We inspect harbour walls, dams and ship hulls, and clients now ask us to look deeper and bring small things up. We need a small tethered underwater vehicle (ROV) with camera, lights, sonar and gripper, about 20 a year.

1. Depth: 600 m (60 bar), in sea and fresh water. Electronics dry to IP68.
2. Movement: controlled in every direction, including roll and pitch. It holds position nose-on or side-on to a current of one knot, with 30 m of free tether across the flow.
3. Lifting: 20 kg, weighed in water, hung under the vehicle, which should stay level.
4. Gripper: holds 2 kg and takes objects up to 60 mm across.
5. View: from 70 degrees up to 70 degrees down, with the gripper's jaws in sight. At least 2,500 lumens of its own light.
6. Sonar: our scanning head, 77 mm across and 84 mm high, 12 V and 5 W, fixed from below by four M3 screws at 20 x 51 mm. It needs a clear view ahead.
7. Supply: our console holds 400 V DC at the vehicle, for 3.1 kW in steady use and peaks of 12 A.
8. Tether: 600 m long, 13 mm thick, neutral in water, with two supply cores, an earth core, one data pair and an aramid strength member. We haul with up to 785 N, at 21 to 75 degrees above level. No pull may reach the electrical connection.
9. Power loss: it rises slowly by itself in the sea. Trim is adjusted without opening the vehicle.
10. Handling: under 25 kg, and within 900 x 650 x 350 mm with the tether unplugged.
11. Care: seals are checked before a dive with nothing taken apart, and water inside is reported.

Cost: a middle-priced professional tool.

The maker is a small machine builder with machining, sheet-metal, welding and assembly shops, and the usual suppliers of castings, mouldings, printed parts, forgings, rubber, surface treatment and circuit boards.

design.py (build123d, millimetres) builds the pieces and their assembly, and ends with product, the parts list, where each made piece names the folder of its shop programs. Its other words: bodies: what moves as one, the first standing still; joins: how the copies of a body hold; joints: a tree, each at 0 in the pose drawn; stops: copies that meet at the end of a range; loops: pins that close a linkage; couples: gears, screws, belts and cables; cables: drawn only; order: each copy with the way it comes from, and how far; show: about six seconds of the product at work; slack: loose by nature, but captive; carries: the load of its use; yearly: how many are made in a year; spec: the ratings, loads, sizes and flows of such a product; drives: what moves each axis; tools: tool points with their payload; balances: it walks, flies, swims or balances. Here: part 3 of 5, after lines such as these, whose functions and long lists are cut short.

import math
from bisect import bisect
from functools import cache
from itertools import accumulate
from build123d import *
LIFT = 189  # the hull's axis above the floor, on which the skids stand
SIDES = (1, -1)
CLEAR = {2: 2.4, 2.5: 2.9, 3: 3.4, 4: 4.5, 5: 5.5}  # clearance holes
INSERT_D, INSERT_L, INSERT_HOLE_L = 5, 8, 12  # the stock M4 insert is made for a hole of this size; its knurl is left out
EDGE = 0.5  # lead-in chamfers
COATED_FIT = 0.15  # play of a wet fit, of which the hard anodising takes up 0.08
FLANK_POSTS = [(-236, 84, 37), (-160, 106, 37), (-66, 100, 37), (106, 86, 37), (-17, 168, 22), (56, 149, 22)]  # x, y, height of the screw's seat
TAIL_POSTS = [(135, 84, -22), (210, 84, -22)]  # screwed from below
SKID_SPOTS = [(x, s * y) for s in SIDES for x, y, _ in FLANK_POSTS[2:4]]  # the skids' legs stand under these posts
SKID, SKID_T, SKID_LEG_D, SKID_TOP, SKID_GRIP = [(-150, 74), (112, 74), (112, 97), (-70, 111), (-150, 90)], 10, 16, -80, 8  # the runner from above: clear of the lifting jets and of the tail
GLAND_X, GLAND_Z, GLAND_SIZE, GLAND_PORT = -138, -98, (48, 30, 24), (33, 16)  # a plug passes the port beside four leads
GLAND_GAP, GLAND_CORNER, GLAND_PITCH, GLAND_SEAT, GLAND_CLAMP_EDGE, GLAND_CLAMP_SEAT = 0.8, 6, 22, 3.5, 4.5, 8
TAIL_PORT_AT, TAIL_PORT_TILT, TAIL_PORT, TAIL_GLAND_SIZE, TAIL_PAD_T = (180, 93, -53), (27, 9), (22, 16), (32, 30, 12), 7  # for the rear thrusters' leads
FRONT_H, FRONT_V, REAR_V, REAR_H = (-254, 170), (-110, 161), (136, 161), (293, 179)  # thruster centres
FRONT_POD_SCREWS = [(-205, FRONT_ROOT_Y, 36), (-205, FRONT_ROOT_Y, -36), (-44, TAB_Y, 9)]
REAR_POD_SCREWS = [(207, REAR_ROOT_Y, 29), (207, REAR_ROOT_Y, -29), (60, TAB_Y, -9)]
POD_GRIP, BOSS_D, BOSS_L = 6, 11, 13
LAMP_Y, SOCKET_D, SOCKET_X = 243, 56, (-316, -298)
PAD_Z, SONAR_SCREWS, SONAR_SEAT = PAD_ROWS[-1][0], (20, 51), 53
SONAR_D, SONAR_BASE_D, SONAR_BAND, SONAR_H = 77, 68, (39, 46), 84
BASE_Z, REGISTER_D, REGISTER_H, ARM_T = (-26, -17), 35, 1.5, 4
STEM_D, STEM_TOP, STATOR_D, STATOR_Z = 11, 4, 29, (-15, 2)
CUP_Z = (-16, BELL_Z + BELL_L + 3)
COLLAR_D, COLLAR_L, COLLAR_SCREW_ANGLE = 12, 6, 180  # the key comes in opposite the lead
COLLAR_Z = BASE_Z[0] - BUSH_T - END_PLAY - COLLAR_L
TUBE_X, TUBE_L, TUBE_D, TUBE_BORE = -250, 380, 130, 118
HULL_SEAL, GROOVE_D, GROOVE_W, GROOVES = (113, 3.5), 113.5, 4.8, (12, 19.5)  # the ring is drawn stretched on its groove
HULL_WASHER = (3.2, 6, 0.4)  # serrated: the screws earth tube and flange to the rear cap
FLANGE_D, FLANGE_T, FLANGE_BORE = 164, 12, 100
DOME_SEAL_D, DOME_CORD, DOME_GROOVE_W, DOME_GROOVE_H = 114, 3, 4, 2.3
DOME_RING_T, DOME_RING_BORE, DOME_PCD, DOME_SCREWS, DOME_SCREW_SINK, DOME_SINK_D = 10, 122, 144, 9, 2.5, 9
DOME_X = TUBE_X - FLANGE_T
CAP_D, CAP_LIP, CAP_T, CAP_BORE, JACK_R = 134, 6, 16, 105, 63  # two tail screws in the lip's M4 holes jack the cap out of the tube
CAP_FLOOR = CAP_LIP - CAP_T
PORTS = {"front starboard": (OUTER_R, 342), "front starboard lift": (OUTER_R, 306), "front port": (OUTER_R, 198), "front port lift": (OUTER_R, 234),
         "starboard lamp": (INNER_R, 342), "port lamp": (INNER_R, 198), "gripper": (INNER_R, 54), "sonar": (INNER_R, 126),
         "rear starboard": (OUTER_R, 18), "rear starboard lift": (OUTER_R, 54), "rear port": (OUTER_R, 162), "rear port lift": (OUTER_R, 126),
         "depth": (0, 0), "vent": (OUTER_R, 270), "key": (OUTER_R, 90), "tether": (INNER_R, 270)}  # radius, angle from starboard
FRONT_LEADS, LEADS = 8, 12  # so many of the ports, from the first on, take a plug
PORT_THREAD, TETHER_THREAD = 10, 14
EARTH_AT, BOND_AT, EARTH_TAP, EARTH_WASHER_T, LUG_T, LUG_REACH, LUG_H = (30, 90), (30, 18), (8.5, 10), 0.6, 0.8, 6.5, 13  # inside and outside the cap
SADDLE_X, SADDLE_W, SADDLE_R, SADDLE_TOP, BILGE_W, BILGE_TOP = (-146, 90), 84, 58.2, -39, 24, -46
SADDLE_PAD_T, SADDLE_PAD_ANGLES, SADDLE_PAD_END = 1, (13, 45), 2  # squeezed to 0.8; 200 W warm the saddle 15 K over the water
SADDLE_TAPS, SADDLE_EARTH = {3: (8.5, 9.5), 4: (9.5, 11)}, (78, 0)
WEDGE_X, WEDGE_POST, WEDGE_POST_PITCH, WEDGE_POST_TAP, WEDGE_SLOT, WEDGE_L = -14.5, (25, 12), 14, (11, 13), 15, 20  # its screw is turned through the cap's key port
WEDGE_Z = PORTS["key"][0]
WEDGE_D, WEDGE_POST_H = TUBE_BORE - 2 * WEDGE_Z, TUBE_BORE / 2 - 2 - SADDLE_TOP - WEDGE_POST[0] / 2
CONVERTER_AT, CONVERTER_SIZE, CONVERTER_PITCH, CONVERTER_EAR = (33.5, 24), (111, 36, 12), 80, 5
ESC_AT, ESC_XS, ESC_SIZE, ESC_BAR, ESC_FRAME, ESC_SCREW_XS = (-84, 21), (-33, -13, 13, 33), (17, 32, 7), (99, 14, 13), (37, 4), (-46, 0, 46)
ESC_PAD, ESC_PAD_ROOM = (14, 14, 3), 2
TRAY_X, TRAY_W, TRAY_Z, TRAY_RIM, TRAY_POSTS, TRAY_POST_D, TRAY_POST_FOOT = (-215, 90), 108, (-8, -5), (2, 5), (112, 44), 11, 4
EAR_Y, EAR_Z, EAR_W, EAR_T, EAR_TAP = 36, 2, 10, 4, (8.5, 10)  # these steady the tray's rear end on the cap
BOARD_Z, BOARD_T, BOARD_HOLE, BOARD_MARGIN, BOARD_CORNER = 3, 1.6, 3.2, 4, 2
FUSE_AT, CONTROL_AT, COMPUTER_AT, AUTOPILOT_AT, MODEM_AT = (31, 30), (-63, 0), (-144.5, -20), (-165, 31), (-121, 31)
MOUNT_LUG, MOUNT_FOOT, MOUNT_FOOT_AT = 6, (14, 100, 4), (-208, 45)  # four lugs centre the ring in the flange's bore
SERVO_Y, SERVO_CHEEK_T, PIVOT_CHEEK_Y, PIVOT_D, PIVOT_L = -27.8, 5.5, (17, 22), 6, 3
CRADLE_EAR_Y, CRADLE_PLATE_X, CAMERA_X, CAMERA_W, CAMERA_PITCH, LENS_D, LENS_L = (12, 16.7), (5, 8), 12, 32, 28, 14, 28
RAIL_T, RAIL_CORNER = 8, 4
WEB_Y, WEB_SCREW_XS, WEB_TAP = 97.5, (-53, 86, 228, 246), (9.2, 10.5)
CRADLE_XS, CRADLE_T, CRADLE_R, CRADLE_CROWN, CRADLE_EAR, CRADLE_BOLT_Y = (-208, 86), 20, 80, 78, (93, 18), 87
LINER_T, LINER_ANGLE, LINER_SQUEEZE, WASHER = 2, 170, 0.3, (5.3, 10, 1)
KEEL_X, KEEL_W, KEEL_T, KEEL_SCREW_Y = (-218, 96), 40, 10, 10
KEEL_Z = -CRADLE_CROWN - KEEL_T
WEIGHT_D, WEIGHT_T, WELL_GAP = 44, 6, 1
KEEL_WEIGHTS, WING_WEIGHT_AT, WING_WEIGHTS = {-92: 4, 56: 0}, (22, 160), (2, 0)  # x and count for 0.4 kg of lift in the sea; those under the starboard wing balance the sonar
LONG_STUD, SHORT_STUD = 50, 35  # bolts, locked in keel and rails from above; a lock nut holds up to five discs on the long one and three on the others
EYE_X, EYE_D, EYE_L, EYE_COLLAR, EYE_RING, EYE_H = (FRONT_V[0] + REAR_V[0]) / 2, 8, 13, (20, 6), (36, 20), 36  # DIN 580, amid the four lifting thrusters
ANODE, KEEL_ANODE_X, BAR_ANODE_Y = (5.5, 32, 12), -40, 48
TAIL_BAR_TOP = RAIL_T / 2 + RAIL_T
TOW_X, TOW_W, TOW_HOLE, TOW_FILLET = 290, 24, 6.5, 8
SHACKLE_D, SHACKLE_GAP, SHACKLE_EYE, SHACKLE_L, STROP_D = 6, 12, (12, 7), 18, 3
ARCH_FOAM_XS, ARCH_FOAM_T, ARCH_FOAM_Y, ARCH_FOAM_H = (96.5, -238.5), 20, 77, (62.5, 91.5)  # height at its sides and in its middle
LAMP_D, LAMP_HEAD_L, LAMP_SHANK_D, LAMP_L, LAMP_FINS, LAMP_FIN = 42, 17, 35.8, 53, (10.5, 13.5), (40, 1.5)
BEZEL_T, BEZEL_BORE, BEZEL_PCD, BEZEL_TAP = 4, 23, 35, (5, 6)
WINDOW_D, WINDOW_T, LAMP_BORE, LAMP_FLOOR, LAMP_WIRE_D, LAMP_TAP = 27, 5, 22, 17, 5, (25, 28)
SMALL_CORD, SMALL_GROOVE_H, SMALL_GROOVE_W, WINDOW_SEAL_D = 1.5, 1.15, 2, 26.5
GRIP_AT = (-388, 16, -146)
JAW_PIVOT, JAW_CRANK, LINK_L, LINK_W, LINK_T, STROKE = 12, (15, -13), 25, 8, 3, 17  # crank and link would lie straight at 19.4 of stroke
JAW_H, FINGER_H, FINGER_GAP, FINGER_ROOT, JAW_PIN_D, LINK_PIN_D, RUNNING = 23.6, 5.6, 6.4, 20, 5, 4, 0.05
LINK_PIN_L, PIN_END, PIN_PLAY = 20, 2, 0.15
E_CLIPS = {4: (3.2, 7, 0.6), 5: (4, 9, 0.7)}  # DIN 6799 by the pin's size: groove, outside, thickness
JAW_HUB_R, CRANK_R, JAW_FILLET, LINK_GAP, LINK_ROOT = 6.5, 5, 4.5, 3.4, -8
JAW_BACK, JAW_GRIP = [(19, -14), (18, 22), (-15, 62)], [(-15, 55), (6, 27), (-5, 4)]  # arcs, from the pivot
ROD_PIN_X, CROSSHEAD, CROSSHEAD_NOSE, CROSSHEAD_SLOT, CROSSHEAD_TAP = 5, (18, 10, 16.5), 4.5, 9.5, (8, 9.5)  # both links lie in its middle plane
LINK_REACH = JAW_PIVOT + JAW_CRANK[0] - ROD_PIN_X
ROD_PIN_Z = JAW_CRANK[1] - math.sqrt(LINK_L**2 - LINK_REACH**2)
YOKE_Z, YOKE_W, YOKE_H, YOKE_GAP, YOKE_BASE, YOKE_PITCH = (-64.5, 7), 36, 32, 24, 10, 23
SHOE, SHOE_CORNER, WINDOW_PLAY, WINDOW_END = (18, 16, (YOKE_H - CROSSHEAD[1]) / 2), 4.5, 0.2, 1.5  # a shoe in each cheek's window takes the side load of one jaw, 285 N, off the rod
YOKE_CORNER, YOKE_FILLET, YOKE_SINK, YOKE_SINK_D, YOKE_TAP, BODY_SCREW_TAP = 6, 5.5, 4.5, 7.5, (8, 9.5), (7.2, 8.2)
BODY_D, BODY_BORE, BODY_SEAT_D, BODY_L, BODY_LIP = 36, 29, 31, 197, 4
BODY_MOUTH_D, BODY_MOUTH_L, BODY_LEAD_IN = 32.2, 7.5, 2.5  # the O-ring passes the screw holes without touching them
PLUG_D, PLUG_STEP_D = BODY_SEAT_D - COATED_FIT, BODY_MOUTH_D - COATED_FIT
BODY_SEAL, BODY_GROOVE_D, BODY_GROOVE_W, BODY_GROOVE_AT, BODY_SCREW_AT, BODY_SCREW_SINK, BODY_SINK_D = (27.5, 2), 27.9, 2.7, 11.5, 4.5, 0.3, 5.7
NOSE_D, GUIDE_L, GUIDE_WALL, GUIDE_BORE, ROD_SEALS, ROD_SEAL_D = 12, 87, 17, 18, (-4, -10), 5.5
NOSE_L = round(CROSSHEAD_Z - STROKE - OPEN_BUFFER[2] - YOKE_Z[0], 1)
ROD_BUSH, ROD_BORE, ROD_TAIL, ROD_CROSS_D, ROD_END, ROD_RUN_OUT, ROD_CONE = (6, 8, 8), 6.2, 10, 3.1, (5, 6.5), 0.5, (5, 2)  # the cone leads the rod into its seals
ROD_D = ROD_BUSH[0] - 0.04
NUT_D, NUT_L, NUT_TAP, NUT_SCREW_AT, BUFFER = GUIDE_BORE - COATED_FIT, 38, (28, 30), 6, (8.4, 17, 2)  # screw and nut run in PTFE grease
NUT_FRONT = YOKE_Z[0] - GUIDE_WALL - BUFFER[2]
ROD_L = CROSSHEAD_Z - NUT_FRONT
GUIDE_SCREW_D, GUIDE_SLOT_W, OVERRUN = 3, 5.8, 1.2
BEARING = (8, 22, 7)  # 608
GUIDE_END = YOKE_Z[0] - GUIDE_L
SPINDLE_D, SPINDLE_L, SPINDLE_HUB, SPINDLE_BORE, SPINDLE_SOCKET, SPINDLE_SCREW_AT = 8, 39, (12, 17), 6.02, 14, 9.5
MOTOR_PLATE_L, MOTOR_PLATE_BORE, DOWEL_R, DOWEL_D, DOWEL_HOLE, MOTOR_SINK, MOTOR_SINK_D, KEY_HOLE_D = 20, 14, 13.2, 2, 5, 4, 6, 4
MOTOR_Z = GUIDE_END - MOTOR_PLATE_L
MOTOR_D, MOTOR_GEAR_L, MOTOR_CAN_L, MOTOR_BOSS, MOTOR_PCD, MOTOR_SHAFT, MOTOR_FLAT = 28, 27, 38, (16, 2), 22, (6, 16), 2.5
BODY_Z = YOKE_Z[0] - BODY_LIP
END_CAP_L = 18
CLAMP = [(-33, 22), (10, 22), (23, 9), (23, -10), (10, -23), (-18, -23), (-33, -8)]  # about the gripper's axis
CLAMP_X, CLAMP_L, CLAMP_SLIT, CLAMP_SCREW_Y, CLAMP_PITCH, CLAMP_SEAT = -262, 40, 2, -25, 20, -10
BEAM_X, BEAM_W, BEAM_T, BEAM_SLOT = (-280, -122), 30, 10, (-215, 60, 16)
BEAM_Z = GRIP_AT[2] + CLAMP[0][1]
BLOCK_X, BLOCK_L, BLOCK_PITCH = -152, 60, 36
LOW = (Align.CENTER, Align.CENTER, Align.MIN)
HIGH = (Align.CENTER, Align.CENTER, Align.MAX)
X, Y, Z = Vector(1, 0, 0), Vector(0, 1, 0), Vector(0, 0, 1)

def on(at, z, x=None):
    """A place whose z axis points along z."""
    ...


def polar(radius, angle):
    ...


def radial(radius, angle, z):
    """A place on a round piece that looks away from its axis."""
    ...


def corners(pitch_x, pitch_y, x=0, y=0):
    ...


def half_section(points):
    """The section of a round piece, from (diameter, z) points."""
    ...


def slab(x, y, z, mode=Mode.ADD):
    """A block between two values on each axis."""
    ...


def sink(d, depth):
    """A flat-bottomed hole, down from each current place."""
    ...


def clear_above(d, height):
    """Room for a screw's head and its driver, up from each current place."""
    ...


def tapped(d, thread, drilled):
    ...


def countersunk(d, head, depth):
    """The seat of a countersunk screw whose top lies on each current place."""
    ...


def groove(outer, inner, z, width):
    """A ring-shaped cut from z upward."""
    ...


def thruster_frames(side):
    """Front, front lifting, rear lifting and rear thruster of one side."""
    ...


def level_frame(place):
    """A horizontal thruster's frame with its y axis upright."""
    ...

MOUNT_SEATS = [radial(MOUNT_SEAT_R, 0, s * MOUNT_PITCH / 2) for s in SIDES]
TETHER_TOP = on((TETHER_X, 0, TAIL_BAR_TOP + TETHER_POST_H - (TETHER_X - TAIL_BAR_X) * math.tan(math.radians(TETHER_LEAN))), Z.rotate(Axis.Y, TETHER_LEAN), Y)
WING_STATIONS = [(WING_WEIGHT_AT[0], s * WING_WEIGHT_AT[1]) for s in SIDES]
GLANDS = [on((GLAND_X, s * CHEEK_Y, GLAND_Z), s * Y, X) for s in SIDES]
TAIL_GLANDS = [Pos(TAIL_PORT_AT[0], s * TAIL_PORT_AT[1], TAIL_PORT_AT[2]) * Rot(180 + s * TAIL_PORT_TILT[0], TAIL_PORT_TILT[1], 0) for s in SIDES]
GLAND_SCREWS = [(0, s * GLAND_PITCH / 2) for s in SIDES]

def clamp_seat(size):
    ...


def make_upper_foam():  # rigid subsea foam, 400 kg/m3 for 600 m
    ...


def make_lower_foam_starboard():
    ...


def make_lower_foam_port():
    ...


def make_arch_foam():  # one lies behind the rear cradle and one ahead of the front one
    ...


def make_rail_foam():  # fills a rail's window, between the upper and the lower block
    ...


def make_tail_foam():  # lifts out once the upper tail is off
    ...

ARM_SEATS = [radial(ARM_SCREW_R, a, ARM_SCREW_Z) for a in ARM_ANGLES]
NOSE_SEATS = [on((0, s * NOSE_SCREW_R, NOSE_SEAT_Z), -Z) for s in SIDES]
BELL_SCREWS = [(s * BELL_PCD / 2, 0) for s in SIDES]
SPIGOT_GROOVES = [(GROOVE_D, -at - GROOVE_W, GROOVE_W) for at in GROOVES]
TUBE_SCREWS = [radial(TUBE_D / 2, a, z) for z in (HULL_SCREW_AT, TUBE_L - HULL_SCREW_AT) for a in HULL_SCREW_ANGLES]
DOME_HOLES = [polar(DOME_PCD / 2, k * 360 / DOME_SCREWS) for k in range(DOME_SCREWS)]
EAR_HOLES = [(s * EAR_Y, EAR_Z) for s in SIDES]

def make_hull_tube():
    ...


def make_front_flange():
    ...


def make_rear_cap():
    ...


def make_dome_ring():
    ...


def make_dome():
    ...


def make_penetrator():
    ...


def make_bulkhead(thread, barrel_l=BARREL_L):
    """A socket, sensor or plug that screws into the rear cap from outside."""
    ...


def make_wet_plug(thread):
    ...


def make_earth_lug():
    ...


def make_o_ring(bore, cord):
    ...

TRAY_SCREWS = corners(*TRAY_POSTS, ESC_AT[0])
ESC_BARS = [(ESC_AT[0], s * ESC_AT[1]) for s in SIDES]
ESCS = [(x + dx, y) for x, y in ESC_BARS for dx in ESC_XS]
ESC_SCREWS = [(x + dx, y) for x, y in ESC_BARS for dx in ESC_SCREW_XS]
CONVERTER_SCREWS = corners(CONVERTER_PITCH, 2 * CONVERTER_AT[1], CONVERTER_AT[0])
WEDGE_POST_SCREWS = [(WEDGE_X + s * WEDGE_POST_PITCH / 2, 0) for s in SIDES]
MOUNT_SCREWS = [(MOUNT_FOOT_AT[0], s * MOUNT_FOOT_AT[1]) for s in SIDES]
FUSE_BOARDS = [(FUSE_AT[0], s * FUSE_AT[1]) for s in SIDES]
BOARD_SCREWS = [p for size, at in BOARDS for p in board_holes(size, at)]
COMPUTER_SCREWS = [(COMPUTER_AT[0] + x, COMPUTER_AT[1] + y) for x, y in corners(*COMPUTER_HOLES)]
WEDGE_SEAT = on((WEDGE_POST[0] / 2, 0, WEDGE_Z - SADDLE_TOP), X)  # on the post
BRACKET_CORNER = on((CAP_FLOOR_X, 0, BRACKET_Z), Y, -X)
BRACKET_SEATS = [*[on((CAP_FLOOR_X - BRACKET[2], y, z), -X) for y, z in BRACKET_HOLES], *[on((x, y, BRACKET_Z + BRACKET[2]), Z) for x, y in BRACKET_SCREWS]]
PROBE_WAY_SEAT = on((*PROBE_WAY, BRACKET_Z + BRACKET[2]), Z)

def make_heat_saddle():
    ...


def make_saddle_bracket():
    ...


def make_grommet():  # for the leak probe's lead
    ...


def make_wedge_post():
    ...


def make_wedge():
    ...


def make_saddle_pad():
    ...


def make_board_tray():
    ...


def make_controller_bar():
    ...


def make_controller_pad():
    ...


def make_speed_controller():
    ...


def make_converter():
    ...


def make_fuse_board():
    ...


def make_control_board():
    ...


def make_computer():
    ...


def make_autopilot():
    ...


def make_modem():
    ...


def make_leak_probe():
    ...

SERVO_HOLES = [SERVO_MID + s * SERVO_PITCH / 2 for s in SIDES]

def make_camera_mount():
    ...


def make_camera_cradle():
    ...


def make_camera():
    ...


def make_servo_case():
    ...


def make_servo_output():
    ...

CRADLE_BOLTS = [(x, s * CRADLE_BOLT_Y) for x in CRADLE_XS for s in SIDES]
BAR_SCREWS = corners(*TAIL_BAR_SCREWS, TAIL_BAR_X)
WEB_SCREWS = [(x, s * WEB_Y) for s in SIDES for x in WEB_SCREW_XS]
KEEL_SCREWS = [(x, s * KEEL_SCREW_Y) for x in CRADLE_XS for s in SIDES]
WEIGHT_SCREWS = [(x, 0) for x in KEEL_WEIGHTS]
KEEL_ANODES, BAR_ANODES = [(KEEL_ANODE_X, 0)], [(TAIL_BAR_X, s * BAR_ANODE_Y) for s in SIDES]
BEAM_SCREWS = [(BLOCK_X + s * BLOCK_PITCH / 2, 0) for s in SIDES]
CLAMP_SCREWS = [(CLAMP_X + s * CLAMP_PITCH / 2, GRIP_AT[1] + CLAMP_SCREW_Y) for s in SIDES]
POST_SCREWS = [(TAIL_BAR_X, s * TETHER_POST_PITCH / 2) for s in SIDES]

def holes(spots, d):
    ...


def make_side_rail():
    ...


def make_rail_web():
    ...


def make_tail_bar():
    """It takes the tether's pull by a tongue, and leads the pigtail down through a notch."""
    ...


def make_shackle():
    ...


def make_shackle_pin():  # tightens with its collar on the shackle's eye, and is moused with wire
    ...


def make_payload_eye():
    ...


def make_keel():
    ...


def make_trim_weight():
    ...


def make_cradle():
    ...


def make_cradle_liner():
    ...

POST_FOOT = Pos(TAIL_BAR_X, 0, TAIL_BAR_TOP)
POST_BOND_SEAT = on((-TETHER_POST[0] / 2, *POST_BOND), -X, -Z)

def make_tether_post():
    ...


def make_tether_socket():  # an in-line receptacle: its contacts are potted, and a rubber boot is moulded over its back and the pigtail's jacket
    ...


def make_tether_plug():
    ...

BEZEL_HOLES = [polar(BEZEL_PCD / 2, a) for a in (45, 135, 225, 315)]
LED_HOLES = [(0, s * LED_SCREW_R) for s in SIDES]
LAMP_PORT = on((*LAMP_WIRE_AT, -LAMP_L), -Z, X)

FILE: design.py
def make_reflector():
    d, h = LAMP_BORE - 0.4, LAMP_FLOOR - WINDOW_T - BOARD_T
    with BuildPart() as cup:
        revolve(half_section([(8, 0), (10.4, 0), (d, h - 2), (d, h), (d - 2, h)]), Axis.Z)
    return cup.part


SONAR_LEAD = radial(SONAR_BASE_D / 2 + 8, 135, 14)


def make_sonar():
    low, high = SONAR_BAND
    with BuildPart() as sonar:
        revolve(half_section([(0, 0), (SONAR_BASE_D, 0), (SONAR_BASE_D, low - 1), (SONAR_D - 3, low), (SONAR_D - 3, high), (SONAR_D, high), (SONAR_D - 2, SONAR_H), (0, SONAR_H)]), Axis.Z)
        fillet(sonar.edges().sort_by(Axis.Z)[-1], 8)
        with Locations(SONAR_LEAD):
            Cylinder(6, 12, align=HIGH)
        with Locations(*corners(*SONAR_SCREWS)):
            clear_above(3, 7)
    return sonar.part


# ---------------------------------------------------------------- gripper

PLUG_GROOVE = (BODY_GROOVE_D, -BODY_GROOVE_AT - BODY_GROOVE_W, BODY_GROOVE_W)  # from the lip's shoulder
ROD_GROOVES = [(ROD_BUSH[0] + 2 * SMALL_GROOVE_H, z, SMALL_GROOVE_W) for z in ROD_SEALS]
BODY_SHOULDER = MOTOR_Z - BODY_Z
BODY_MOUTH = [(BODY_MOUTH_D + 0.6, 0), (BODY_MOUTH_D, 0.3), (BODY_MOUTH_D, BODY_MOUTH_L), (BODY_SEAT_D, BODY_MOUTH_L + BODY_LEAD_IN)]
BODY_FRONT = [*[(d, -z) for d, z in BODY_MOUTH], (BODY_SEAT_D, BODY_SHOULDER), (BODY_BORE, BODY_SHOULDER)]
BODY_REAR = [*[(d, z - BODY_L) for d, z in BODY_MOUTH], (BODY_SEAT_D, END_CAP_L + 1 - BODY_L), (BODY_BORE, END_CAP_L + 1 - BODY_L)]
BODY_SCREWS = [radial(BODY_D / 2 - BODY_SCREW_SINK, a, z) for z in (-BODY_SCREW_AT, BODY_SCREW_AT - BODY_L) for a in (90, 270)]
PLUG_STEP = [(PLUG_D, -BODY_MOUTH_L - 1), (PLUG_STEP_D, -BODY_MOUTH_L), (PLUG_STEP_D, 0), (BODY_D, 0)]
GUIDE_OUT = [(PLUG_D - 1, -GUIDE_L), (PLUG_D, EDGE - GUIDE_L), *[(d, z - BODY_LIP) for d, z in PLUG_STEP], (BODY_D, -0.3), (BODY_D - 0.6, 0),
             (NOSE_D - COATED_FIT, 0), (NOSE_D - COATED_FIT, NOSE_L - EDGE), (NOSE_D - 1, NOSE_L)]
BUSH_SEAT = [(ROD_BORE, NOSE_L - ROD_BUSH[2]), (ROD_BUSH[1], NOSE_L - ROD_BUSH[2]), (ROD_BUSH[1], NOSE_L - 0.3), (ROD_BUSH[1] + 0.6, NOSE_L)]
GUIDE_IN = [(BEARING[1] + 0.6, -GUIDE_L), (BEARING[1], 0.3 - GUIDE_L), (BEARING[1], BEARING[2] - GUIDE_L), (GUIDE_BORE, BEARING[2] - GUIDE_L), (GUIDE_BORE, -GUIDE_WALL), (ROD_BORE, -GUIDE_WALL), *BUSH_SEAT]
GUIDE_SLOT = [NUT_FRONT - YOKE_Z[0] - NUT_SCREW_AT + z for z in (OVERRUN, -STROKE - OVERRUN)]  # the buffers stop the nut before its screw gets to either end
YOKE_SCREWS = [(s * YOKE_PITCH / 2, 0) for s in SIDES]
GUIDE_SCREWS = [radial(PLUG_STEP_D / 2, a, -BODY_LIP - BODY_SCREW_AT) for a in (90, 270)]
END_CAP_SCREWS = [radial(PLUG_STEP_D / 2, a, -BODY_SCREW_AT) for a in (90, 270)]
END_CAP_OUT = [(PLUG_D - 1, -END_CAP_L), (PLUG_D, 1.5 - END_CAP_L), *PLUG_STEP, (BODY_D, BODY_LIP - 1), (BODY_D - 2, BODY_LIP)]
MOTOR_PLATE_OUT = [(PLUG_D - 0.6, 0), (PLUG_D, 0.3), (PLUG_D, MOTOR_PLATE_L - 0.3), (PLUG_D - 0.6, MOTOR_PLATE_L)]
MOTOR_PLATE_IN = [(MOTOR_BOSS[0] + 0.7, 0), (MOTOR_BOSS[0] + 0.1, 0.3), (MOTOR_BOSS[0] + 0.1, MOTOR_BOSS[1] + 0.5), (MOTOR_PLATE_BORE, MOTOR_BOSS[1] + 0.5), (MOTOR_PLATE_BORE, MOTOR_PLATE_L)]
MOTOR_HOLES = [polar(MOTOR_PCD / 2, a) for a in (45, 135, 225, 315)]
KEY_HOLE = radial(PLUG_D / 2, 0, MOTOR_PLATE_L - SPINDLE_SCREW_AT)  # for the set screw's key
SPINDLE_OUT = [(SPINDLE_HUB[0] - 0.6, -SPINDLE_HUB[1]), (SPINDLE_HUB[0], 0.3 - SPINDLE_HUB[1]), (SPINDLE_HUB[0], 0), (SPINDLE_D, 0), (SPINDLE_D, SPINDLE_L - 0.8), (SPINDLE_D - 1.6, SPINDLE_L)]
NUT_OUT = [(NUT_D - 1, -NUT_L), (NUT_D, EDGE - NUT_L), (NUT_D, -EDGE), (NUT_D - 1, 0)]
ROD_OUT = [(ROD_D - 0.6, -ROD_TAIL), (ROD_D, 0.3 - ROD_TAIL), (ROD_D, ROD_L - ROD_CONE[1]), (ROD_CONE[0], ROD_L), (ROD_END[0], ROD_L + ROD_END[1] - EDGE), (ROD_END[0] - 1, ROD_L + ROD_END[1])]
CROSSHEAD_PINS = [on((s * ROD_PIN_X, CROSSHEAD[1] / 2, CROSSHEAD[2] - CROSSHEAD_NOSE), Y) for s in SIDES]


def make_gripper_housing():
    with BuildPart() as housing:
        revolve(half_section([(BODY_D, -BODY_L), (BODY_D, 0), *BODY_FRONT, *BODY_REAR[::-1]]), Axis.Z)
        with Locations(*BODY_SCREWS):
            countersunk(2.5, BODY_SINK_D, 5)
    return housing.part

def make_rod_guide():
    with BuildPart() as guide:
        revolve(half_section(GUIDE_OUT + GUIDE_IN[::-1]), Axis.Z)
        groove(BODY_D, PLUG_GROOVE[0], PLUG_GROOVE[1] - BODY_LIP, PLUG_GROOVE[2])
        for d, z, width in ROD_GROOVES:
            groove(d, ROD_BORE - 1, z, width)
        with BuildSketch(Plane.YZ):
            with Locations((0, sum(GUIDE_SLOT) / 2)):
                SlotCenterToCenter(GUIDE_SLOT[0] - GUIDE_SLOT[1], GUIDE_SLOT_W, rotation=90)
        extrude(amount=BODY_D, mode=Mode.SUBTRACT)
        with Locations(*YOKE_SCREWS):
            tapped(4, *YOKE_TAP)
        with Locations(*GUIDE_SCREWS):
            tapped(2.5, *BODY_SCREW_TAP)
        with Locations(on((0, DOWEL_R, -GUIDE_L), -Z)):
            sink(DOWEL_D, DOWEL_HOLE)
    return guide.part


def make_gripper_end_cap():
    with BuildPart() as cap:
        revolve(half_section([*END_CAP_OUT, (10, BODY_LIP), (10, -END_CAP_L)]), Axis.Z)  # M10 for the penetrator
        groove(BODY_D, *PLUG_GROOVE)
        with Locations(*END_CAP_SCREWS):
            tapped(2.5, *BODY_SCREW_TAP)
    return cap.part


def make_motor_plate():
    with BuildPart() as plate:
        revolve(half_section(MOTOR_PLATE_OUT + MOTOR_PLATE_IN[::-1]), Axis.Z)
        with Locations(*[(x, y, MOTOR_PLATE_L) for x, y in MOTOR_HOLES]):
            CounterBoreHole(CLEAR[3] / 2, MOTOR_SINK_D / 2, MOTOR_SINK)
        with Locations((0, DOWEL_R, MOTOR_PLATE_L)):
            sink(DOWEL_D, DOWEL_HOLE)
        with Locations(KEY_HOLE):
            sink(KEY_HOLE_D, PLUG_D / 2)
    return plate.part


def make_lead_screw():
    with BuildPart() as spindle:
        revolve(half_section([*SPINDLE_OUT, (0, SPINDLE_L), (0, -SPINDLE_HUB[1])]), Axis.Z)
        with Locations(on((0, 0, -SPINDLE_HUB[1]), -Z)):
            sink(SPINDLE_BORE, SPINDLE_SOCKET)
        with Locations(radial(SPINDLE_HUB[0] / 2, 0, -SPINDLE_SCREW_AT)):
            sink(3, SPINDLE_HUB[0] / 2)  # M3
    return spindle.part


def make_drive_nut():
    with BuildPart() as nut:
        revolve(half_section([*NUT_OUT, (ROD_BUSH[0], 0), (ROD_BUSH[0], -NUT_L)]), Axis.Z)
        with Locations(on((0, 0, -NUT_L), -Z)):
            tapped(SPINDLE_D, *NUT_TAP)
        with Locations(radial(NUT_D / 2, 0, -NUT_SCREW_AT)):
            sink(GUIDE_SCREW_D, NUT_D)  # M3
    return nut.part


def make_push_rod():
    with BuildPart() as rod:
        revolve(half_section([*ROD_OUT, (0, ROD_OUT[-1][1]), (0, -ROD_TAIL)]), Axis.Z)
        with Locations(on((0, 0, -NUT_SCREW_AT), X)):
            Hole(ROD_CROSS_D / 2)
    return rod.part


def make_crosshead():
    """It is screwed onto the rod with thread locker once that has passed its seals; the shoes keep it from turning."""
    width, _, length = CROSSHEAD
    with BuildPart() as head:
        Box(*CROSSHEAD, align=LOW)
        slab((-width, width), (-LINK_GAP / 2, LINK_GAP / 2), (length - CROSSHEAD_SLOT, length), Mode.SUBTRACT)
        with Locations(*CROSSHEAD_PINS):
            sink(LINK_PIN_D + RUNNING, CROSSHEAD[1])
        with Locations(on((0, 0, 0), -Z)):
            tapped(ROD_END[0], *CROSSHEAD_TAP)
    return head.part


def shoe_outline():
    with BuildSketch() as outline:
        RectangleRounded(*SHOE[:2], SHOE_CORNER)
    return outline.sketch


def make_guide_shoe():
    with BuildPart() as shoe:
        extrude(shoe_outline(), SHOE[2])
        with GridLocations(2 * ROD_PIN_X, 0, 2, 1):
            Hole((LINK_PIN_D + RUNNING) / 2)
    return shoe.part


def yoke_window():
    with BuildSketch() as window:
        with Locations((0, round(ROD_PIN_Z - STROKE / 2, 1))):
            RectangleRounded(SHOE[0] + WINDOW_PLAY, SHOE[1] + STROKE + 2 * WINDOW_END, SHOE_CORNER)
    return window.sketch


def yoke_outline():
    with BuildSketch() as outline:
        with Locations((0, sum(YOKE_Z) / 2)):
            Rectangle(YOKE_W, YOKE_Z[1] - YOKE_Z[0])
        fillet(outline.vertices().group_by(Axis.Y)[-1], YOKE_CORNER)
    return outline.sketch


def make_jaw_yoke():
    """Built with the jaws' pins upright: y runs forward."""
    root = YOKE_Z[0] + YOKE_BASE
    with BuildPart() as yoke:
        extrude(yoke_outline(), YOKE_H / 2, both=True)
        with BuildSketch(Plane.YZ):
            with Locations((root, 0)):
                RectangleRounded(100, YOKE_GAP, YOKE_FILLET, align=(Align.MIN, Align.CENTER))
        extrude(amount=YOKE_W, both=True, mode=Mode.SUBTRACT)
        with GridLocations(2 * JAW_PIVOT, 0, 2, 1):
            Hole((JAW_PIN_D + 2 * RUNNING) / 2)  # half of the play is for the coat
        extrude(yoke_window(), YOKE_H / 2, both=True, mode=Mode.SUBTRACT)
        with Locations(on((0, root, 0), Y)):
            sink(NOSE_D, YOKE_BASE)
        with Locations(*[on((x, root, 0), Y) for x, _ in YOKE_SCREWS]):
            sink(YOKE_SINK_D, YOKE_SINK)
            sink(CLEAR[4], YOKE_BASE)
    return yoke.part


JAW_SLOTS = [(FINGER_ROOT, JAW_H / 2 - FINGER_H - FINGER_GAP), (FINGER_ROOT, JAW_H / 2 - 2 * (FINGER_H + FINGER_GAP))]  # root, underside
LINK_SLOT = (LINK_ROOT, -LINK_GAP / 2)


def jaw_outline():
    with BuildSketch() as outline:
        with BuildLine():
            ThreePointArc(*JAW_BACK)
            Line(JAW_BACK[-1], JAW_GRIP[0])
            ThreePointArc(*JAW_GRIP)
            Polyline(JAW_GRIP[-1], (-4, -4), (JAW_CRANK[0] - 2, JAW_CRANK[1] - 3), JAW_BACK[0])
        make_face()
        Circle(JAW_HUB_R)
        with Locations(JAW_CRANK):
            Circle(CRANK_R)
        shape = outline.face()
        fillet([v for v in shape.vertices() if sum(shape.is_inside(Vector(v) + Vector(polar(0.3, a))) for a in range(0, 360, 4)) > 46], JAW_FILLET)
    return outline.sketch


def make_jaw():
    """Two fingers, staggered so that they pass those of a second jaw that is turned over."""
    with BuildPart() as jaw:
        extrude(jaw_outline(), JAW_H / 2, both=True)
        Hole((JAW_PIN_D + 2 * RUNNING) / 2)  # acetal swells a little in water
        with Locations(JAW_CRANK):
            Hole(LINK_PIN_D / 2)
        for root, z in JAW_SLOTS:
            slab((-30, 30), (root, 80), (z, z + FINGER_GAP), Mode.SUBTRACT)
        slab((-30, 30), (-30, LINK_SLOT[0]), (LINK_SLOT[1], LINK_SLOT[1] + LINK_GAP), Mode.SUBTRACT)
    return jaw.part


def make_jaw_link():
    with BuildPart() as link:
        with BuildSketch():
            with Locations((LINK_L / 2, 0)):
                SlotCenterToCenter(LINK_L, LINK_W)
            holes([(0, 0), (LINK_L, 0)], LINK_PIN_D + RUNNING)
        extrude(amount=LINK_T)
    return link.part


JAW_PIN, ROD_PIN = (JAW_PIN_D, YOKE_H / 2 + PIN_PLAY), (LINK_PIN_D, YOKE_H / 2 + PIN_PLAY)  # size, length from the middle to each clip


def pin_grooves(d, half):
    root, _, clip = E_CLIPS[d]
    width = clip + 0.05
    return [(root, half, width), (root, -half - width, width)]


def clipped_pin(d, half):
    with BuildPart() as pin:
        Cylinder(d / 2, 2 * (half + PIN_END))
        chamfer(pin.edges().filter_by(GeomType.CIRCLE), 0.3)
        for clip_groove in pin_grooves(d, half):
            groove(d + 1, *clip_groove)
    return pin.part


def make_jaw_pin():
    return clipped_pin(*JAW_PIN)


def make_rod_pin():
    return clipped_pin(*ROD_PIN)


def make_gearmotor():
    end = -MOTOR_GEAR_L - MOTOR_CAN_L
    with BuildPart() as motor:
        revolve(half_section([(0, end - 2), (9, end - 2), (9, end), (MOTOR_D - 2, end), (MOTOR_D - 0.3, end + 1), (MOTOR_D - 0.3, -MOTOR_GEAR_L), (MOTOR_D, -MOTOR_GEAR_L), (MOTOR_D, 0),
                              (MOTOR_BOSS[0], 0), MOTOR_BOSS, (MOTOR_SHAFT[0] + 0.1, MOTOR_BOSS[1]), (MOTOR_SHAFT[0] + 0.1, -5), (0, -5)]), Axis.Z)
        with Locations(*MOTOR_HOLES):
            sink(3, 5)
        with Locations((0, 0, end)), GridLocations(18, 0, 2, 1):
            Box(0.5, 2.5, 5, align=HIGH)  # terminals
    return motor.part


def make_gearmotor_shaft():
    with BuildPart() as shaft:
        with Locations((0, 0, -5)):
            Cylinder(MOTOR_SHAFT[0] / 2, MOTOR_SHAFT[1] + 5, align=LOW)
        slab((MOTOR_FLAT, 5), (-5, 5), (4, MOTOR_SHAFT[1]), Mode.SUBTRACT)
    return shaft.part


def make_ring(bore, outer, width):
    with BuildPart() as ring:
        Cylinder(outer / 2, width, align=LOW)
        Hole(bore / 2)
    return ring.part


def make_gripper_clamp():
    with BuildPart() as clamp:
        with BuildSketch(Plane.YZ) as outline:
            Polygon(*CLAMP[::-1], align=None)
            fillet(outline.vertices(), 2)
            Circle(BODY_D / 2, mode=Mode.SUBTRACT)
            Rectangle(50, CLAMP_SLIT, align=(Align.MAX, Align.CENTER), mode=Mode.SUBTRACT)
        extrude(amount=CLAMP_L / 2, both=True)
        with Locations(*[on((s * CLAMP_PITCH / 2, CLAMP_SCREW_Y, CLAMP_SEAT), -Z) for s in SIDES]):
            clear_above(9.5, 20)
            sink(CLEAR[5], 40)
    return clamp.part


def make_gripper_beam():
    with BuildPart() as beam:
        with BuildSketch():
            with Locations((sum(BEAM_X) / 2, 0)):
                RectangleRounded(BEAM_X[1] - BEAM_X[0], BEAM_W, 2)
            with Locations((BEAM_SLOT[0], 0)):
                SlotOverall(*BEAM_SLOT[1:], mode=Mode.SUBTRACT)
            holes(BEAM_SCREWS, CLEAR[5])
            holes(CLAMP_SCREWS, 5)  # M5
        extrude(amount=BEAM_T)
    return beam.part


def make_beam_block():
    with BuildPart() as block:
        with BuildSketch():
            RectangleRounded(BLOCK_L, BEAM_W, 4)
            holes([(x - BLOCK_X, y) for x, y in BEAM_SCREWS], CLEAR[5])
        extrude(amount=KEEL_Z - BEAM_Z - BEAM_T)
    return block.part


# ---------------------------------------------------------------- fasteners: screws and nuts are A4 stainless

HEADS = {2: (3.8, 1.5), 2.5: (4.5, 2), 3: (5.5, 2.5), 4: (7, 3), 5: (8.5, 4)}  # diameter, key


def key_socket(top, flats, depth):
    extrude(Face(Wire.make_polygon([(*polar(flats / math.sqrt(3), a), top) for a in range(0, 360, 60)])), depth, dir=-Z, mode=Mode.SUBTRACT)


def shank(d, length):
    return [(0, -length), (d * 0.77, -length), (d, d * 0.12 - length)]


@cache
def make_cap_screw(d, length):
    head, key = HEADS[d]
    with BuildPart() as screw:
        revolve(half_section([*shank(d, length), (d, 0), (head, 0), (head, d * 0.9), (head * 0.9, d), (0, d)]), Axis.Z)
        key_socket(d, key, d * 0.55)
    return screw.part


def make_button_screw(d, length):
    with BuildPart() as screw:
        revolve(half_section([*shank(d, length), (d, 0), (1.9 * d, 0), (1.9 * d, 0.1 * d), (1.5 * d, 0.35 * d), (d, 0.55 * d), (0, 0.55 * d)]), Axis.Z)
        key_socket(0.55 * d, 2, 1)
    return screw.part


def make_countersunk_screw(d, length, head):
    with BuildPart() as screw:
        revolve(half_section([*shank(d, length), (d, (d - head) / 2), (head, 0), (0, 0)]), Axis.Z)
        key_socket(0, d * 2 / 3, d * 0.4)
    return screw.part


@cache
def make_tapping_screw(d, length):
    with BuildPart() as screw:
        revolve(half_section([(0, -length), (0.2 * d, -length), (d, 0.8 * d - length), (d, 0), (1.9 * d, 0), (1.9 * d, 0.48 * d), (1.25 * d, 0.83 * d), (0, 0.83 * d)]), Axis.Z)
        key_socket(0.83 * d, 0.7 * d, 0.45 * d)
    return screw.part


@cache
def make_hex_screw(d, length, flats, height):
    with BuildPart() as screw:
        add(make_nut(d, flats, height))
        revolve(half_section([*shank(d, length), (d, height), (0, height)]), Axis.Z)
    return screw.part


def make_set_screw(d, length):
    with BuildPart() as screw:
        revolve(half_section([*shank(d, length), (d, 0), (0, 0)]), Axis.Z)
        key_socket(0, d / 2, d / 2)
    return screw.part


def make_nut(d, flats, height, collar=0):
    with BuildPart() as nut:
        with BuildSketch():
            RegularPolygon(flats / 2, 6, major_radius=False)
        extrude(amount=height)
        revolve(half_section([(0, 0), (flats, 0), (flats * 1.16, d / 10), (flats * 1.16, height - d / 10), (flats, height), (0, height)]), Axis.Z, mode=Mode.INTERSECT)
        if collar:
            Cylinder(flats * 0.46, height + collar, align=LOW)
        Hole(d / 2)
    return nut.part


def make_insert():
    with BuildPart() as insert:
        Cylinder(INSERT_D / 2, INSERT_L, align=HIGH)
        Hole(4 / 2)
    return insert.part


def make_e_clip(root, outer, thickness):
    with BuildPart() as clip:
        with BuildSketch():
            Circle(outer / 2)
            Circle(root / 2, mode=Mode.SUBTRACT)
            Rectangle(outer, 0.85 * root, align=(Align.MIN, Align.CENTER), mode=Mode.SUBTRACT)
        extrude(amount=thickness)
    return clip.part


def make_grooved_pin(d, length):
    """Three grooves raise ridges on the half that goes in last."""
    ridges = d + 0.09
    with BuildPart() as pin:
        revolve(half_section([(0, 0), (d - 0.8, 0), (d, 0.4), (d, length / 2), (ridges, length / 2 + 1), (ridges, length - 0.4), (d - 0.8, length), (0, length)]), Axis.Z)
        with Locations((0, 0, length / 2)), PolarLocations(d / 2, 3):
            Box(0.8, 0.4, length, align=LOW, mode=Mode.SUBTRACT)
    return pin.part


def make_dowel(d, length):
    with BuildPart() as pin:
        Cylinder(d / 2, length, align=LOW)
        chamfer(pin.edges().filter_by(GeomType.CIRCLE), d / 10)
    return pin.part


# ---------------------------------------------------------------- where each copy sits

UP = Pos(0, 0, LIFT)
FLIP = Rot(180, 0, 0)


def up_at(spots, z):
    return [on((x, y, z), Z, X) for x, y in spots]


def down_at(spots, z):
    return [on((x, y, z), -Z, X) for x, y in spots]


def each(frames, *places):
    return [frame * place for frame in frames for place in places]


THRUSTER_NAMES = [f"front {s}" if k == 0 else f"front {s} lift" if k == 1 else f"rear {s} lift" if k == 2 else f"rear {s}" for s in ("starboard", "port") for k in range(4)]
THRUSTERS = [frame for s in SIDES for frame in thruster_frames(s)]
RIGHT_HANDED = (0, 1, 6, 7)
LEFT_HANDED = tuple(k for k in range(8) if k not in RIGHT_HANDED)
TUBE = on((TUBE_X, 0, 0), X, Z)
FRONT = on((TUBE_X, 0, 0), -X, Z)
REAR = on((TUBE_X + TUBE_L, 0, 0), X, Y)
DOME = FRONT * Pos(0, 0, FLANGE_T)
HEAD = Pos(DOME_X, 0, 0)
SERVO = HEAD * on((0, SERVO_Y, 0), Y, -X)
LAMPS = [on((SOCKET_X[0] - LAMP_HEAD_L, s * LAMP_Y, 0), -X, Z) for s in SIDES]
PORT_FRONT = level_frame(THRUSTERS[4])
SONAR = on((FRONT_H[0], -FRONT_H[1], PAD_Z), Z, PORT_FRONT.x_dir)
GRIP = on(GRIP_AT, -X, -Y)
GUIDE, BODY, MOTOR, SPINDLE, NUT = (GRIP * Pos(0, 0, z) for z in (YOKE_Z[0], BODY_Z, MOTOR_Z, GUIDE_END, NUT_FRONT))
END_CAP = BODY * Pos(0, 0, -BODY_L) * FLIP
JAWS = [GRIP * on((s * JAW_PIVOT, 0, 0), -s * Y, s * X) for s in SIDES]
LINK_ANGLE = math.degrees(math.atan2(ROD_PIN_Z - JAW_CRANK[1], -LINK_REACH))
CAP_PORTS = {name: REAR * Pos(*polar(*p), CAP_LIP) for name, p in PORTS.items()}
LEAD_PORTS = list(CAP_PORTS.values())[:LEADS]
POTTED_PORTS = [*each(LAMPS, LAMP_PORT), END_CAP * Pos(0, 0, BODY_LIP)]
SEAL_IN_HEAD = Pos(0, 0, SMALL_GROOVE_H / 2)
CRADLES = [on((x - up * CRADLE_T / 2, 0, 0), up * X, Y) for up in SIDES for x in CRADLE_XS]  # upper pair, lower pair
FLANK_SPOTS = [(x, s * y, seat) for s in SIDES for x, y, seat in FLANK_POSTS]
TAIL_SPOTS = [(x, s * y, seat) for s in SIDES for x, y, seat in TAIL_POSTS]
POD_SPOTS = [on((x, s * y, z), s * Y) for s in SIDES for x, y, z in FRONT_POD_SCREWS + REAR_POD_SCREWS]
SOCKET_SPOTS = [on((sum(SOCKET_X) / 2, s * LAMP_Y, -SOCKET_D / 2), -Z) for s in SIDES]
EARTHS = [REAR * Pos(*polar(*EARTH_AT), CAP_FLOOR) * FLIP * Rot(0, 0, 90), Pos(*SADDLE_EARTH, SADDLE_TOP),
          REAR * Pos(*polar(*BOND_AT), CAP_LIP) * Rot(0, 0, BOND_AT[1] + 180), POST_FOOT * POST_BOND_SEAT]  # inside the cap, on the saddle, outside the cap, on the tether post
WEDGE_FOOT = Pos(WEDGE_X, 0, SADDLE_TOP)
WEDGE = on((WEDGE_X + WEDGE_Z - SADDLE_TOP - WEDGE_POST_H - WEDGE_L, 0, WEDGE_Z), X, Z)
SADDLE_PADS = [on((SADDLE_X[0] + SADDLE_PAD_END, 0, 0), X, Y) * Rot(0, 0, 180 + s * sum(SADDLE_PAD_ANGLES) / 2) for s in SIDES]
SHACKLE = Pos(TOW_X, 0, TAIL_BAR_TOP - SHACKLE_GAP / 2)
STACKS = [*[((x, 0), KEEL_Z, count) for x, count in KEEL_WEIGHTS.items()], *[(at, -RAIL_T / 2, count) for at, count in zip(WING_STATIONS, WING_WEIGHTS)]]  # place, seat, weights
GLAND_HALVES, TAIL_GLAND_HALVES = (each(frames, Pos(), Rot(0, 0, 180)) for frames in (GLANDS, TAIL_GLANDS))
ANODES = down_at(KEEL_ANODES, KEEL_Z) + down_at(BAR_ANODES, RAIL_T / 2)
JAW_PINS = [GRIP * on((s * JAW_PIVOT, 0, 0), Y, -s * X) for s in SIDES]
ROD_PINS = [GRIP * on((s * ROD_PIN_X, 0, ROD_PIN_Z), Y, -s * X) for s in SIDES]
SPLICE = on((420, 0, 85), (1, -0.4, 0))

AT = {
    "Side rail": [Pos(0, 0, -RAIL_T / 2), Pos(0, 0, RAIL_T / 2) * FLIP],
    "Rail web": [on((0, s * WEB_Y - RAIL_T / 2, -RAIL_T / 2), Y, X) for s in SIDES],
    "Web screw": up_at(WEB_SCREWS, RAIL_T / 2),
    "Cradle": CRADLES,
    "Cradle washer": up_at(CRADLE_BOLTS, CRADLE_EAR[1]) + down_at(CRADLE_BOLTS, -CRADLE_EAR[1]),
    "Cradle bolt": up_at(CRADLE_BOLTS, CRADLE_EAR[1] + WASHER[2]),
    "Cradle nut": down_at(CRADLE_BOLTS, -CRADLE_EAR[1] - WASHER[2]),
    "Keel screw": down_at(KEEL_SCREWS, KEEL_Z),
    "Trim weight": [on((*at, z - k * WEIGHT_T), -Z, X) for at, z, count in STACKS for k in range(count)],
    "Weight screw": up_at(WEIGHT_SCREWS[:1], KEEL_Z + KEEL_T),
    "Aft weight screw": up_at(WEIGHT_SCREWS[1:], KEEL_Z + KEEL_T),
    "Wing weight screw": up_at(WING_STATIONS, RAIL_T / 2),
    "Weight nut": [on((*at, z - count * WEIGHT_T), -Z, X) for at, z, count in STACKS],
    "Anode": ANODES,
    "Anode screw": each(ANODES, Pos(0, 0, ANODE[2])),
    "Tail bar screw": up_at(BAR_SCREWS, TAIL_BAR_TOP),
    "Tether post screw": down_at(POST_SCREWS, RAIL_T / 2),
    "Hull seal": each([FRONT, REAR], *[Pos(0, 0, z + width / 2) for _, z, width in SPIGOT_GROOVES]),
    "Hull washer": each([TUBE], *TUBE_SCREWS),
    "Hull screw": each(each([TUBE], *TUBE_SCREWS), Pos(0, 0, HULL_WASHER[2])),
    "Dome screw": each([DOME], *up_at(DOME_HOLES, DOME_RING_T - DOME_SCREW_SINK)),
    "Penetrator": POTTED_PORTS,
    "Penetrator seal": each(POTTED_PORTS + list(CAP_PORTS.values())[:-1], SEAL_IN_HEAD),
    "Earth washer": EARTHS,
    "Earth terminal": each(EARTHS, Pos(0, 0, EARTH_WASHER_T)),
    "Earth screw": each(EARTHS, Pos(0, 0, EARTH_WASHER_T + LUG_T)),
    "Wedge post screw": down_at(WEDGE_POST_SCREWS, BILGE_TOP),
    "Converter": up_at([(CONVERTER_AT[0], s * CONVERTER_AT[1]) for s in SIDES], SADDLE_TOP),
    "Converter screw": up_at(CONVERTER_SCREWS, SADDLE_TOP + CONVERTER_EAR),
    "Speed controller": up_at(ESCS, SADDLE_TOP),
    "Controller pad": up_at(ESCS, SADDLE_TOP + ESC_SIZE[2] + ESC_PAD_ROOM),
    "Controller bar": up_at(ESC_BARS, SADDLE_TOP),
    "Controller bar screw": up_at(ESC_SCREWS, SADDLE_TOP + ESC_BAR[2]),
    "Tray screw": up_at(TRAY_SCREWS, SADDLE_TOP + TRAY_POST_FOOT),
    "Tray ear screw": each([REAR], *down_at(EAR_HOLES, CAP_FLOOR - EAR_T)),
    "Bracket screw": BRACKET_SEATS,
    "Fuse board": up_at(FUSE_BOARDS, BOARD_Z),
    "Board screw": up_at(BOARD_SCREWS, BOARD_Z + BOARD_T),
    "Computer screw": up_at(COMPUTER_SCREWS, BOARD_Z + BOARD_T),
    "Camera mount screw": up_at(MOUNT_SCREWS, TRAY_Z[1] + MOUNT_FOOT[2]),
    "Servo screw": each([SERVO], *down_at([(x, 0) for x in SERVO_HOLES], 0)),
    "Camera screw": each([HEAD], *[on((CAMERA_X + BOARD_T, y, z), X) for y, z in corners(CAMERA_PITCH, CAMERA_PITCH)]),
    "Shell insert": up_at([p[:2] for p in FLANK_SPOTS], -RAIL_T / 2) + down_at([p[:2] for p in TAIL_SPOTS], RAIL_T / 2),
    "Back screw": [Pos(*p) for p in FLANK_SPOTS if p[2] > 30],
    "Wing screw": [Pos(*p) for p in FLANK_SPOTS if p[2] < 30],
    "Tail screw": [Pos(*p) * FLIP for p in TAIL_SPOTS],
    "Skid insert": down_at(SKID_SPOTS, SKID_TOP),
    "Skid screw": down_at(SKID_SPOTS, SKID_TOP - SKID_GRIP),
    "Pod insert": POD_SPOTS,
    "Pod screw": each(POD_SPOTS, Pos(0, 0, POD_GRIP)),
    "Lead gland screw": each(GLAND_HALVES + TAIL_GLAND_HALVES, Pos(*GLAND_SCREWS[0], GLAND_SEAT)),
    "Gland clamp screw": each(GLAND_HALVES, clamp_seat(GLAND_SIZE)) + each(TAIL_GLAND_HALVES, clamp_seat(TAIL_GLAND_SIZE)),
    "Shaft bush": each(THRUSTERS, Pos(0, 0, STEM_TOP), Pos(0, 0, BASE_Z[0]) * FLIP),
    "Collar screw": each(THRUSTERS, radial(COLLAR_D / 2, COLLAR_SCREW_ANGLE, COLLAR_Z + COLLAR_L / 2)),
    "Propeller screw": each(THRUSTERS, *up_at(BELL_SCREWS, CUP_Z[1])),
    "Nose screw": each(THRUSTERS, *NOSE_SEATS),
    "Arm screw": each(THRUSTERS, *ARM_SEATS),
    "Mount screw": each(THRUSTERS, *MOUNT_SEATS),

    "Bezel screw": each(LAMPS, *up_at(BEZEL_HOLES, BEZEL_T)),
    "LED screw": each(LAMPS, *up_at(LED_HOLES, BOARD_T - LAMP_FLOOR)),
    "Lamp insert": SOCKET_SPOTS,
    "Lamp screw": each(SOCKET_SPOTS, Pos(0, 0, 10 - (SOCKET_D - LAMP_SHANK_D) / 2)),
    "Sonar screw": each([SONAR], *down_at(corners(*SONAR_SCREWS), SONAR_SEAT - PAD_Z)),
    "Rod seal": each([GUIDE], *[Pos(0, 0, z + width / 2) for _, z, width in ROD_GROOVES]),
    "Housing seal": each([BODY, END_CAP], Pos(0, 0, PLUG_GROOVE[1] + PLUG_GROOVE[2] / 2)),
    "Housing screw": each([BODY], *BODY_SCREWS),
    "Yoke screw": each([GUIDE], *up_at(YOKE_SCREWS, YOKE_BASE - YOKE_SINK)),
    "Motor screw": each([MOTOR], *up_at(MOTOR_HOLES, MOTOR_PLATE_L - MOTOR_SINK)),
    "Guide screw": [NUT * radial(NUT_D / 2, 0, -NUT_SCREW_AT)],
    "Stop buffer": [NUT],
    "Guide shoe": [GRIP * on((0, s * CROSSHEAD[1] / 2, ROD_PIN_Z), s * Y, X) for s in SIDES],
    "Coupling screw": [SPINDLE * radial(MOTOR_FLAT + 3, 0, -SPINDLE_SCREW_AT)],
    "Jaw link": each(JAWS, Pos(*JAW_CRANK, -LINK_T / 2) * Rot(0, 0, LINK_ANGLE)),
    "Link pin": each(JAWS, Pos(*JAW_CRANK, LINK_PIN_L - JAW_H / 2) * FLIP),  # driven flush, so that the link runs on its plain half
    "Jaw pin clip": each(JAW_PINS, *[Pos(0, 0, z + 0.025) for _, z, _ in pin_grooves(*JAW_PIN)]),
    "Rod pin clip": each(ROD_PINS, *[Pos(0, 0, z + 0.025) for _, z, _ in pin_grooves(*ROD_PIN)]),
    "Clamp screw": down_at(CLAMP_SCREWS, GRIP_AT[2] + CLAMP_SEAT),
    "Beam screw": down_at(BEAM_SCREWS, BEAM_Z),
}


def copies(places, piece):
    return [UP * place * piece for place in places]


if __name__ == "__main__":
    assembly = Compound(children=[
        UP * TUBE * make_hull_tube(),  # Hull tube-1
        UP * FRONT * make_front_flange(),  # Front flange-1
        UP * REAR * make_rear_cap(),  # Rear cap-1
        UP * DOME * make_dome(),  # Dome-1
        UP * DOME * make_dome_ring(),  # Dome ring-1
        UP * DOME * Pos(0, 0, -DOME_GROOVE_H / 2) * make_o_ring(DOME_SEAL_D, DOME_CORD),  # Dome seal-1
        *copies(AT["Dome screw"], make_cap_screw(4, 16)),  # Dome screw
        *copies(AT["Hull seal"], make_o_ring(GROOVE_D, HULL_SEAL[1])),  # Hull seal
        *copies(AT["Hull washer"], make_ring(*HULL_WASHER)),  # Hull washer
        *copies(AT["Hull screw"], make_button_screw(3, 10)),  # Hull screw
        *copies(AT["Penetrator"], make_penetrator()),  # Penetrator
        *copies(AT["Penetrator seal"], make_o_ring(PORT_THREAD + 1, SMALL_CORD)),  # Penetrator seal
        *copies(LEAD_PORTS, make_bulkhead(PORT_THREAD)),  # Lead socket
        *copies(LEAD_PORTS, make_wet_plug(PORT_THREAD)),  # Lead plug
        UP * CAP_PORTS["depth"] * make_bulkhead(PORT_THREAD, 3),  # Depth sensor-1
        UP * CAP_PORTS["vent"] * make_bulkhead(PORT_THREAD, 8),  # Vent plug-1
        UP * CAP_PORTS["key"] * make_bulkhead(PORT_THREAD, 1),  # Key plug-1
        UP * CAP_PORTS["tether"] * make_bulkhead(TETHER_THREAD),  # Pigtail socket-1
        UP * CAP_PORTS["tether"] * SEAL_IN_HEAD * make_o_ring(TETHER_THREAD + 1, SMALL_CORD),  # Pigtail socket seal-1
        UP * CAP_PORTS["tether"] * make_wet_plug(TETHER_THREAD),  # Pigtail plug-1
        *copies(AT["Earth washer"], make_ring(4.3, 8, EARTH_WASHER_T)),  # Earth washer
        *copies(AT["Earth terminal"], make_earth_lug()),  # Earth terminal
        *copies(AT["Earth screw"], make_cap_screw(4, 8)),  # Earth screw

        UP * make_heat_saddle(),  # Heat saddle-1
        *copies(SADDLE_PADS, make_saddle_pad()),  # Saddle pad
        UP * WEDGE_FOOT * make_wedge_post(),  # Wedge post-1
        *copies(AT["Wedge post screw"], make_cap_screw(4, 16)),  # Wedge post screw
        UP * WEDGE * make_wedge(),  # Wedge-1
        UP * WEDGE_FOOT * WEDGE_SEAT * make_ring(*WASHER),  # Wedge washer-1
        UP * WEDGE_FOOT * WEDGE_SEAT * Pos(0, 0, WASHER[2]) * make_cap_screw(5, 30),  # Wedge screw-1
        *copies(AT["Converter"], make_converter()),  # Converter
        *copies(AT["Converter screw"], make_cap_screw(3, 12)),  # Converter screw
        *copies(AT["Speed controller"], make_speed_controller()),  # Speed controller
        *copies(AT["Controller pad"], make_controller_pad()),  # Controller pad
        *copies(AT["Controller bar"], make_controller_bar()),  # Controller bar
        *copies(AT["Controller bar screw"], make_cap_screw(3, 20)),  # Controller bar screw
        UP * make_board_tray(),  # Board tray-1
        *copies(AT["Tray screw"], make_cap_screw(4, 12)),  # Tray screw
        *copies(AT["Tray ear screw"], make_cap_screw(4, 10)),  # Tray ear screw
        UP * BRACKET_CORNER * make_saddle_bracket(),  # Saddle bracket-1
        UP * PROBE_WAY_SEAT * make_grommet(),  # Grommet-1
        *copies(AT["Bracket screw"], make_cap_screw(4, 10)),  # Bracket screw
        *copies(AT["Fuse board"], make_fuse_board()),  # Fuse board
        UP * Pos(*CONTROL_AT, BOARD_Z) * make_control_board(),  # Control board-1
        UP * Pos(*COMPUTER_AT, BOARD_Z) * make_computer(),  # Video computer-1
        UP * Pos(*AUTOPILOT_AT, BOARD_Z) * make_autopilot(),  # Autopilot-1
        UP * Pos(*MODEM_AT, BOARD_Z) * make_modem(),  # Tether modem-1
        *copies(AT["Board screw"], make_tapping_screw(2.9, 9.5)),  # Board screw
        *copies(AT["Computer screw"], make_tapping_screw(2.2, 9.5)),  # Computer screw
        UP * on((SADDLE_X[1] - 10, BILGE_W / 2, BILGE_TOP - 6), Y, X) * make_leak_probe(),  # Leak probe-1

        *copies(AT["Camera mount screw"], make_tapping_screw(2.9, 13)),  # Camera mount screw
        UP * HEAD * make_camera_mount(),  # Camera mount-1
        UP * SERVO * make_servo_case(),  # Servo case-1
        UP * SERVO * make_servo_output(),  # Servo output-1
        *copies(AT["Servo screw"], make_tapping_screw(2, 8)),  # Servo screw
        UP * HEAD * make_camera_cradle(),  # Camera cradle-1
        UP * HEAD * on((CAMERA_X, 0, 0), -X, Y) * make_camera(),  # Camera-1
        *copies(AT["Camera screw"], make_tapping_screw(2, 6)),  # Camera screw

        *copies(AT["Side rail"], make_side_rail()),  # Side rail
        *copies(AT["Rail web"], make_rail_web()),  # Rail web
        *copies(AT["Web screw"], make_cap_screw(4, 16)),  # Web screw
        *copies(AT["Cradle"], make_cradle()),  # Cradle
        *copies(AT["Cradle"], make_cradle_liner()),  # Cradle liner
        *copies(AT["Cradle washer"], make_ring(*WASHER)),  # Cradle washer
        *copies(AT["Cradle bolt"], make_cap_screw(5, 45)),  # Cradle bolt
        *copies(AT["Cradle nut"], make_nut(5, 8, 4.7, 1.5)),  # Cradle nut
        UP * Pos(0, 0, KEEL_Z) * make_keel(),  # Keel-1
        *copies(AT["Keel screw"], make_cap_screw(5, 20)),  # Keel screw
        *copies(AT["Trim weight"], make_trim_weight()),  # Trim weight
        *copies(AT["Weight screw"], make_hex_screw(5, LONG_STUD, 8, 3.5)),  # Weight screw
        *copies(AT["Aft weight screw"], make_hex_screw(5, SHORT_STUD, 8, 3.5)),  # Aft weight screw
        *copies(AT["Wing weight screw"], make_hex_screw(5, SHORT_STUD, 8, 3.5)),  # Wing weight screw
        *copies(AT["Weight nut"], make_nut(5, 8, 4.7, 1.5)),  # Weight nut
        *copies(AT["Anode"], make_ring(*ANODE)),  # Anode
        *copies(AT["Anode screw"], make_cap_screw(5, 20)),  # Anode screw
        UP * on((EYE_X, 0, KEEL_Z), -Z, X) * make_payload_eye(),  # Payload eye-1
        UP * Pos(0, 0, RAIL_T / 2) * make_tail_bar(),  # Tail bar-1
        *copies(AT["Tail bar screw"], make_cap_screw(5, 16)),  # Tail bar screw
        UP * SHACKLE * make_shackle(),  # Shackle-1
        UP * SHACKLE * make_shackle_pin(),  # Shackle pin-1
        UP * POST_FOOT * make_tether_post(),  # Tether post-1
        *copies(AT["Tether post screw"], make_cap_screw(5, 20)),  # Tether post screw
        UP * TETHER_TOP * make_tether_socket(),  # Tether socket-1
        UP * TETHER_TOP * make_tether_plug(),  # Tether plug-1
        UP * make_upper_foam(),  # Upper foam-1
        UP * make_lower_foam_starboard(),  # Lower foam starboard-1
        UP * make_lower_foam_port(),  # Lower foam port-1
        *copies([on((x, 0, 0), X, Y) for x in ARCH_FOAM_XS], make_arch_foam()),  # Arch foam
        *copies(AT["Side rail"], make_rail_foam()),  # Rail foam
        UP * make_tail_foam(),  # Tail foam-1
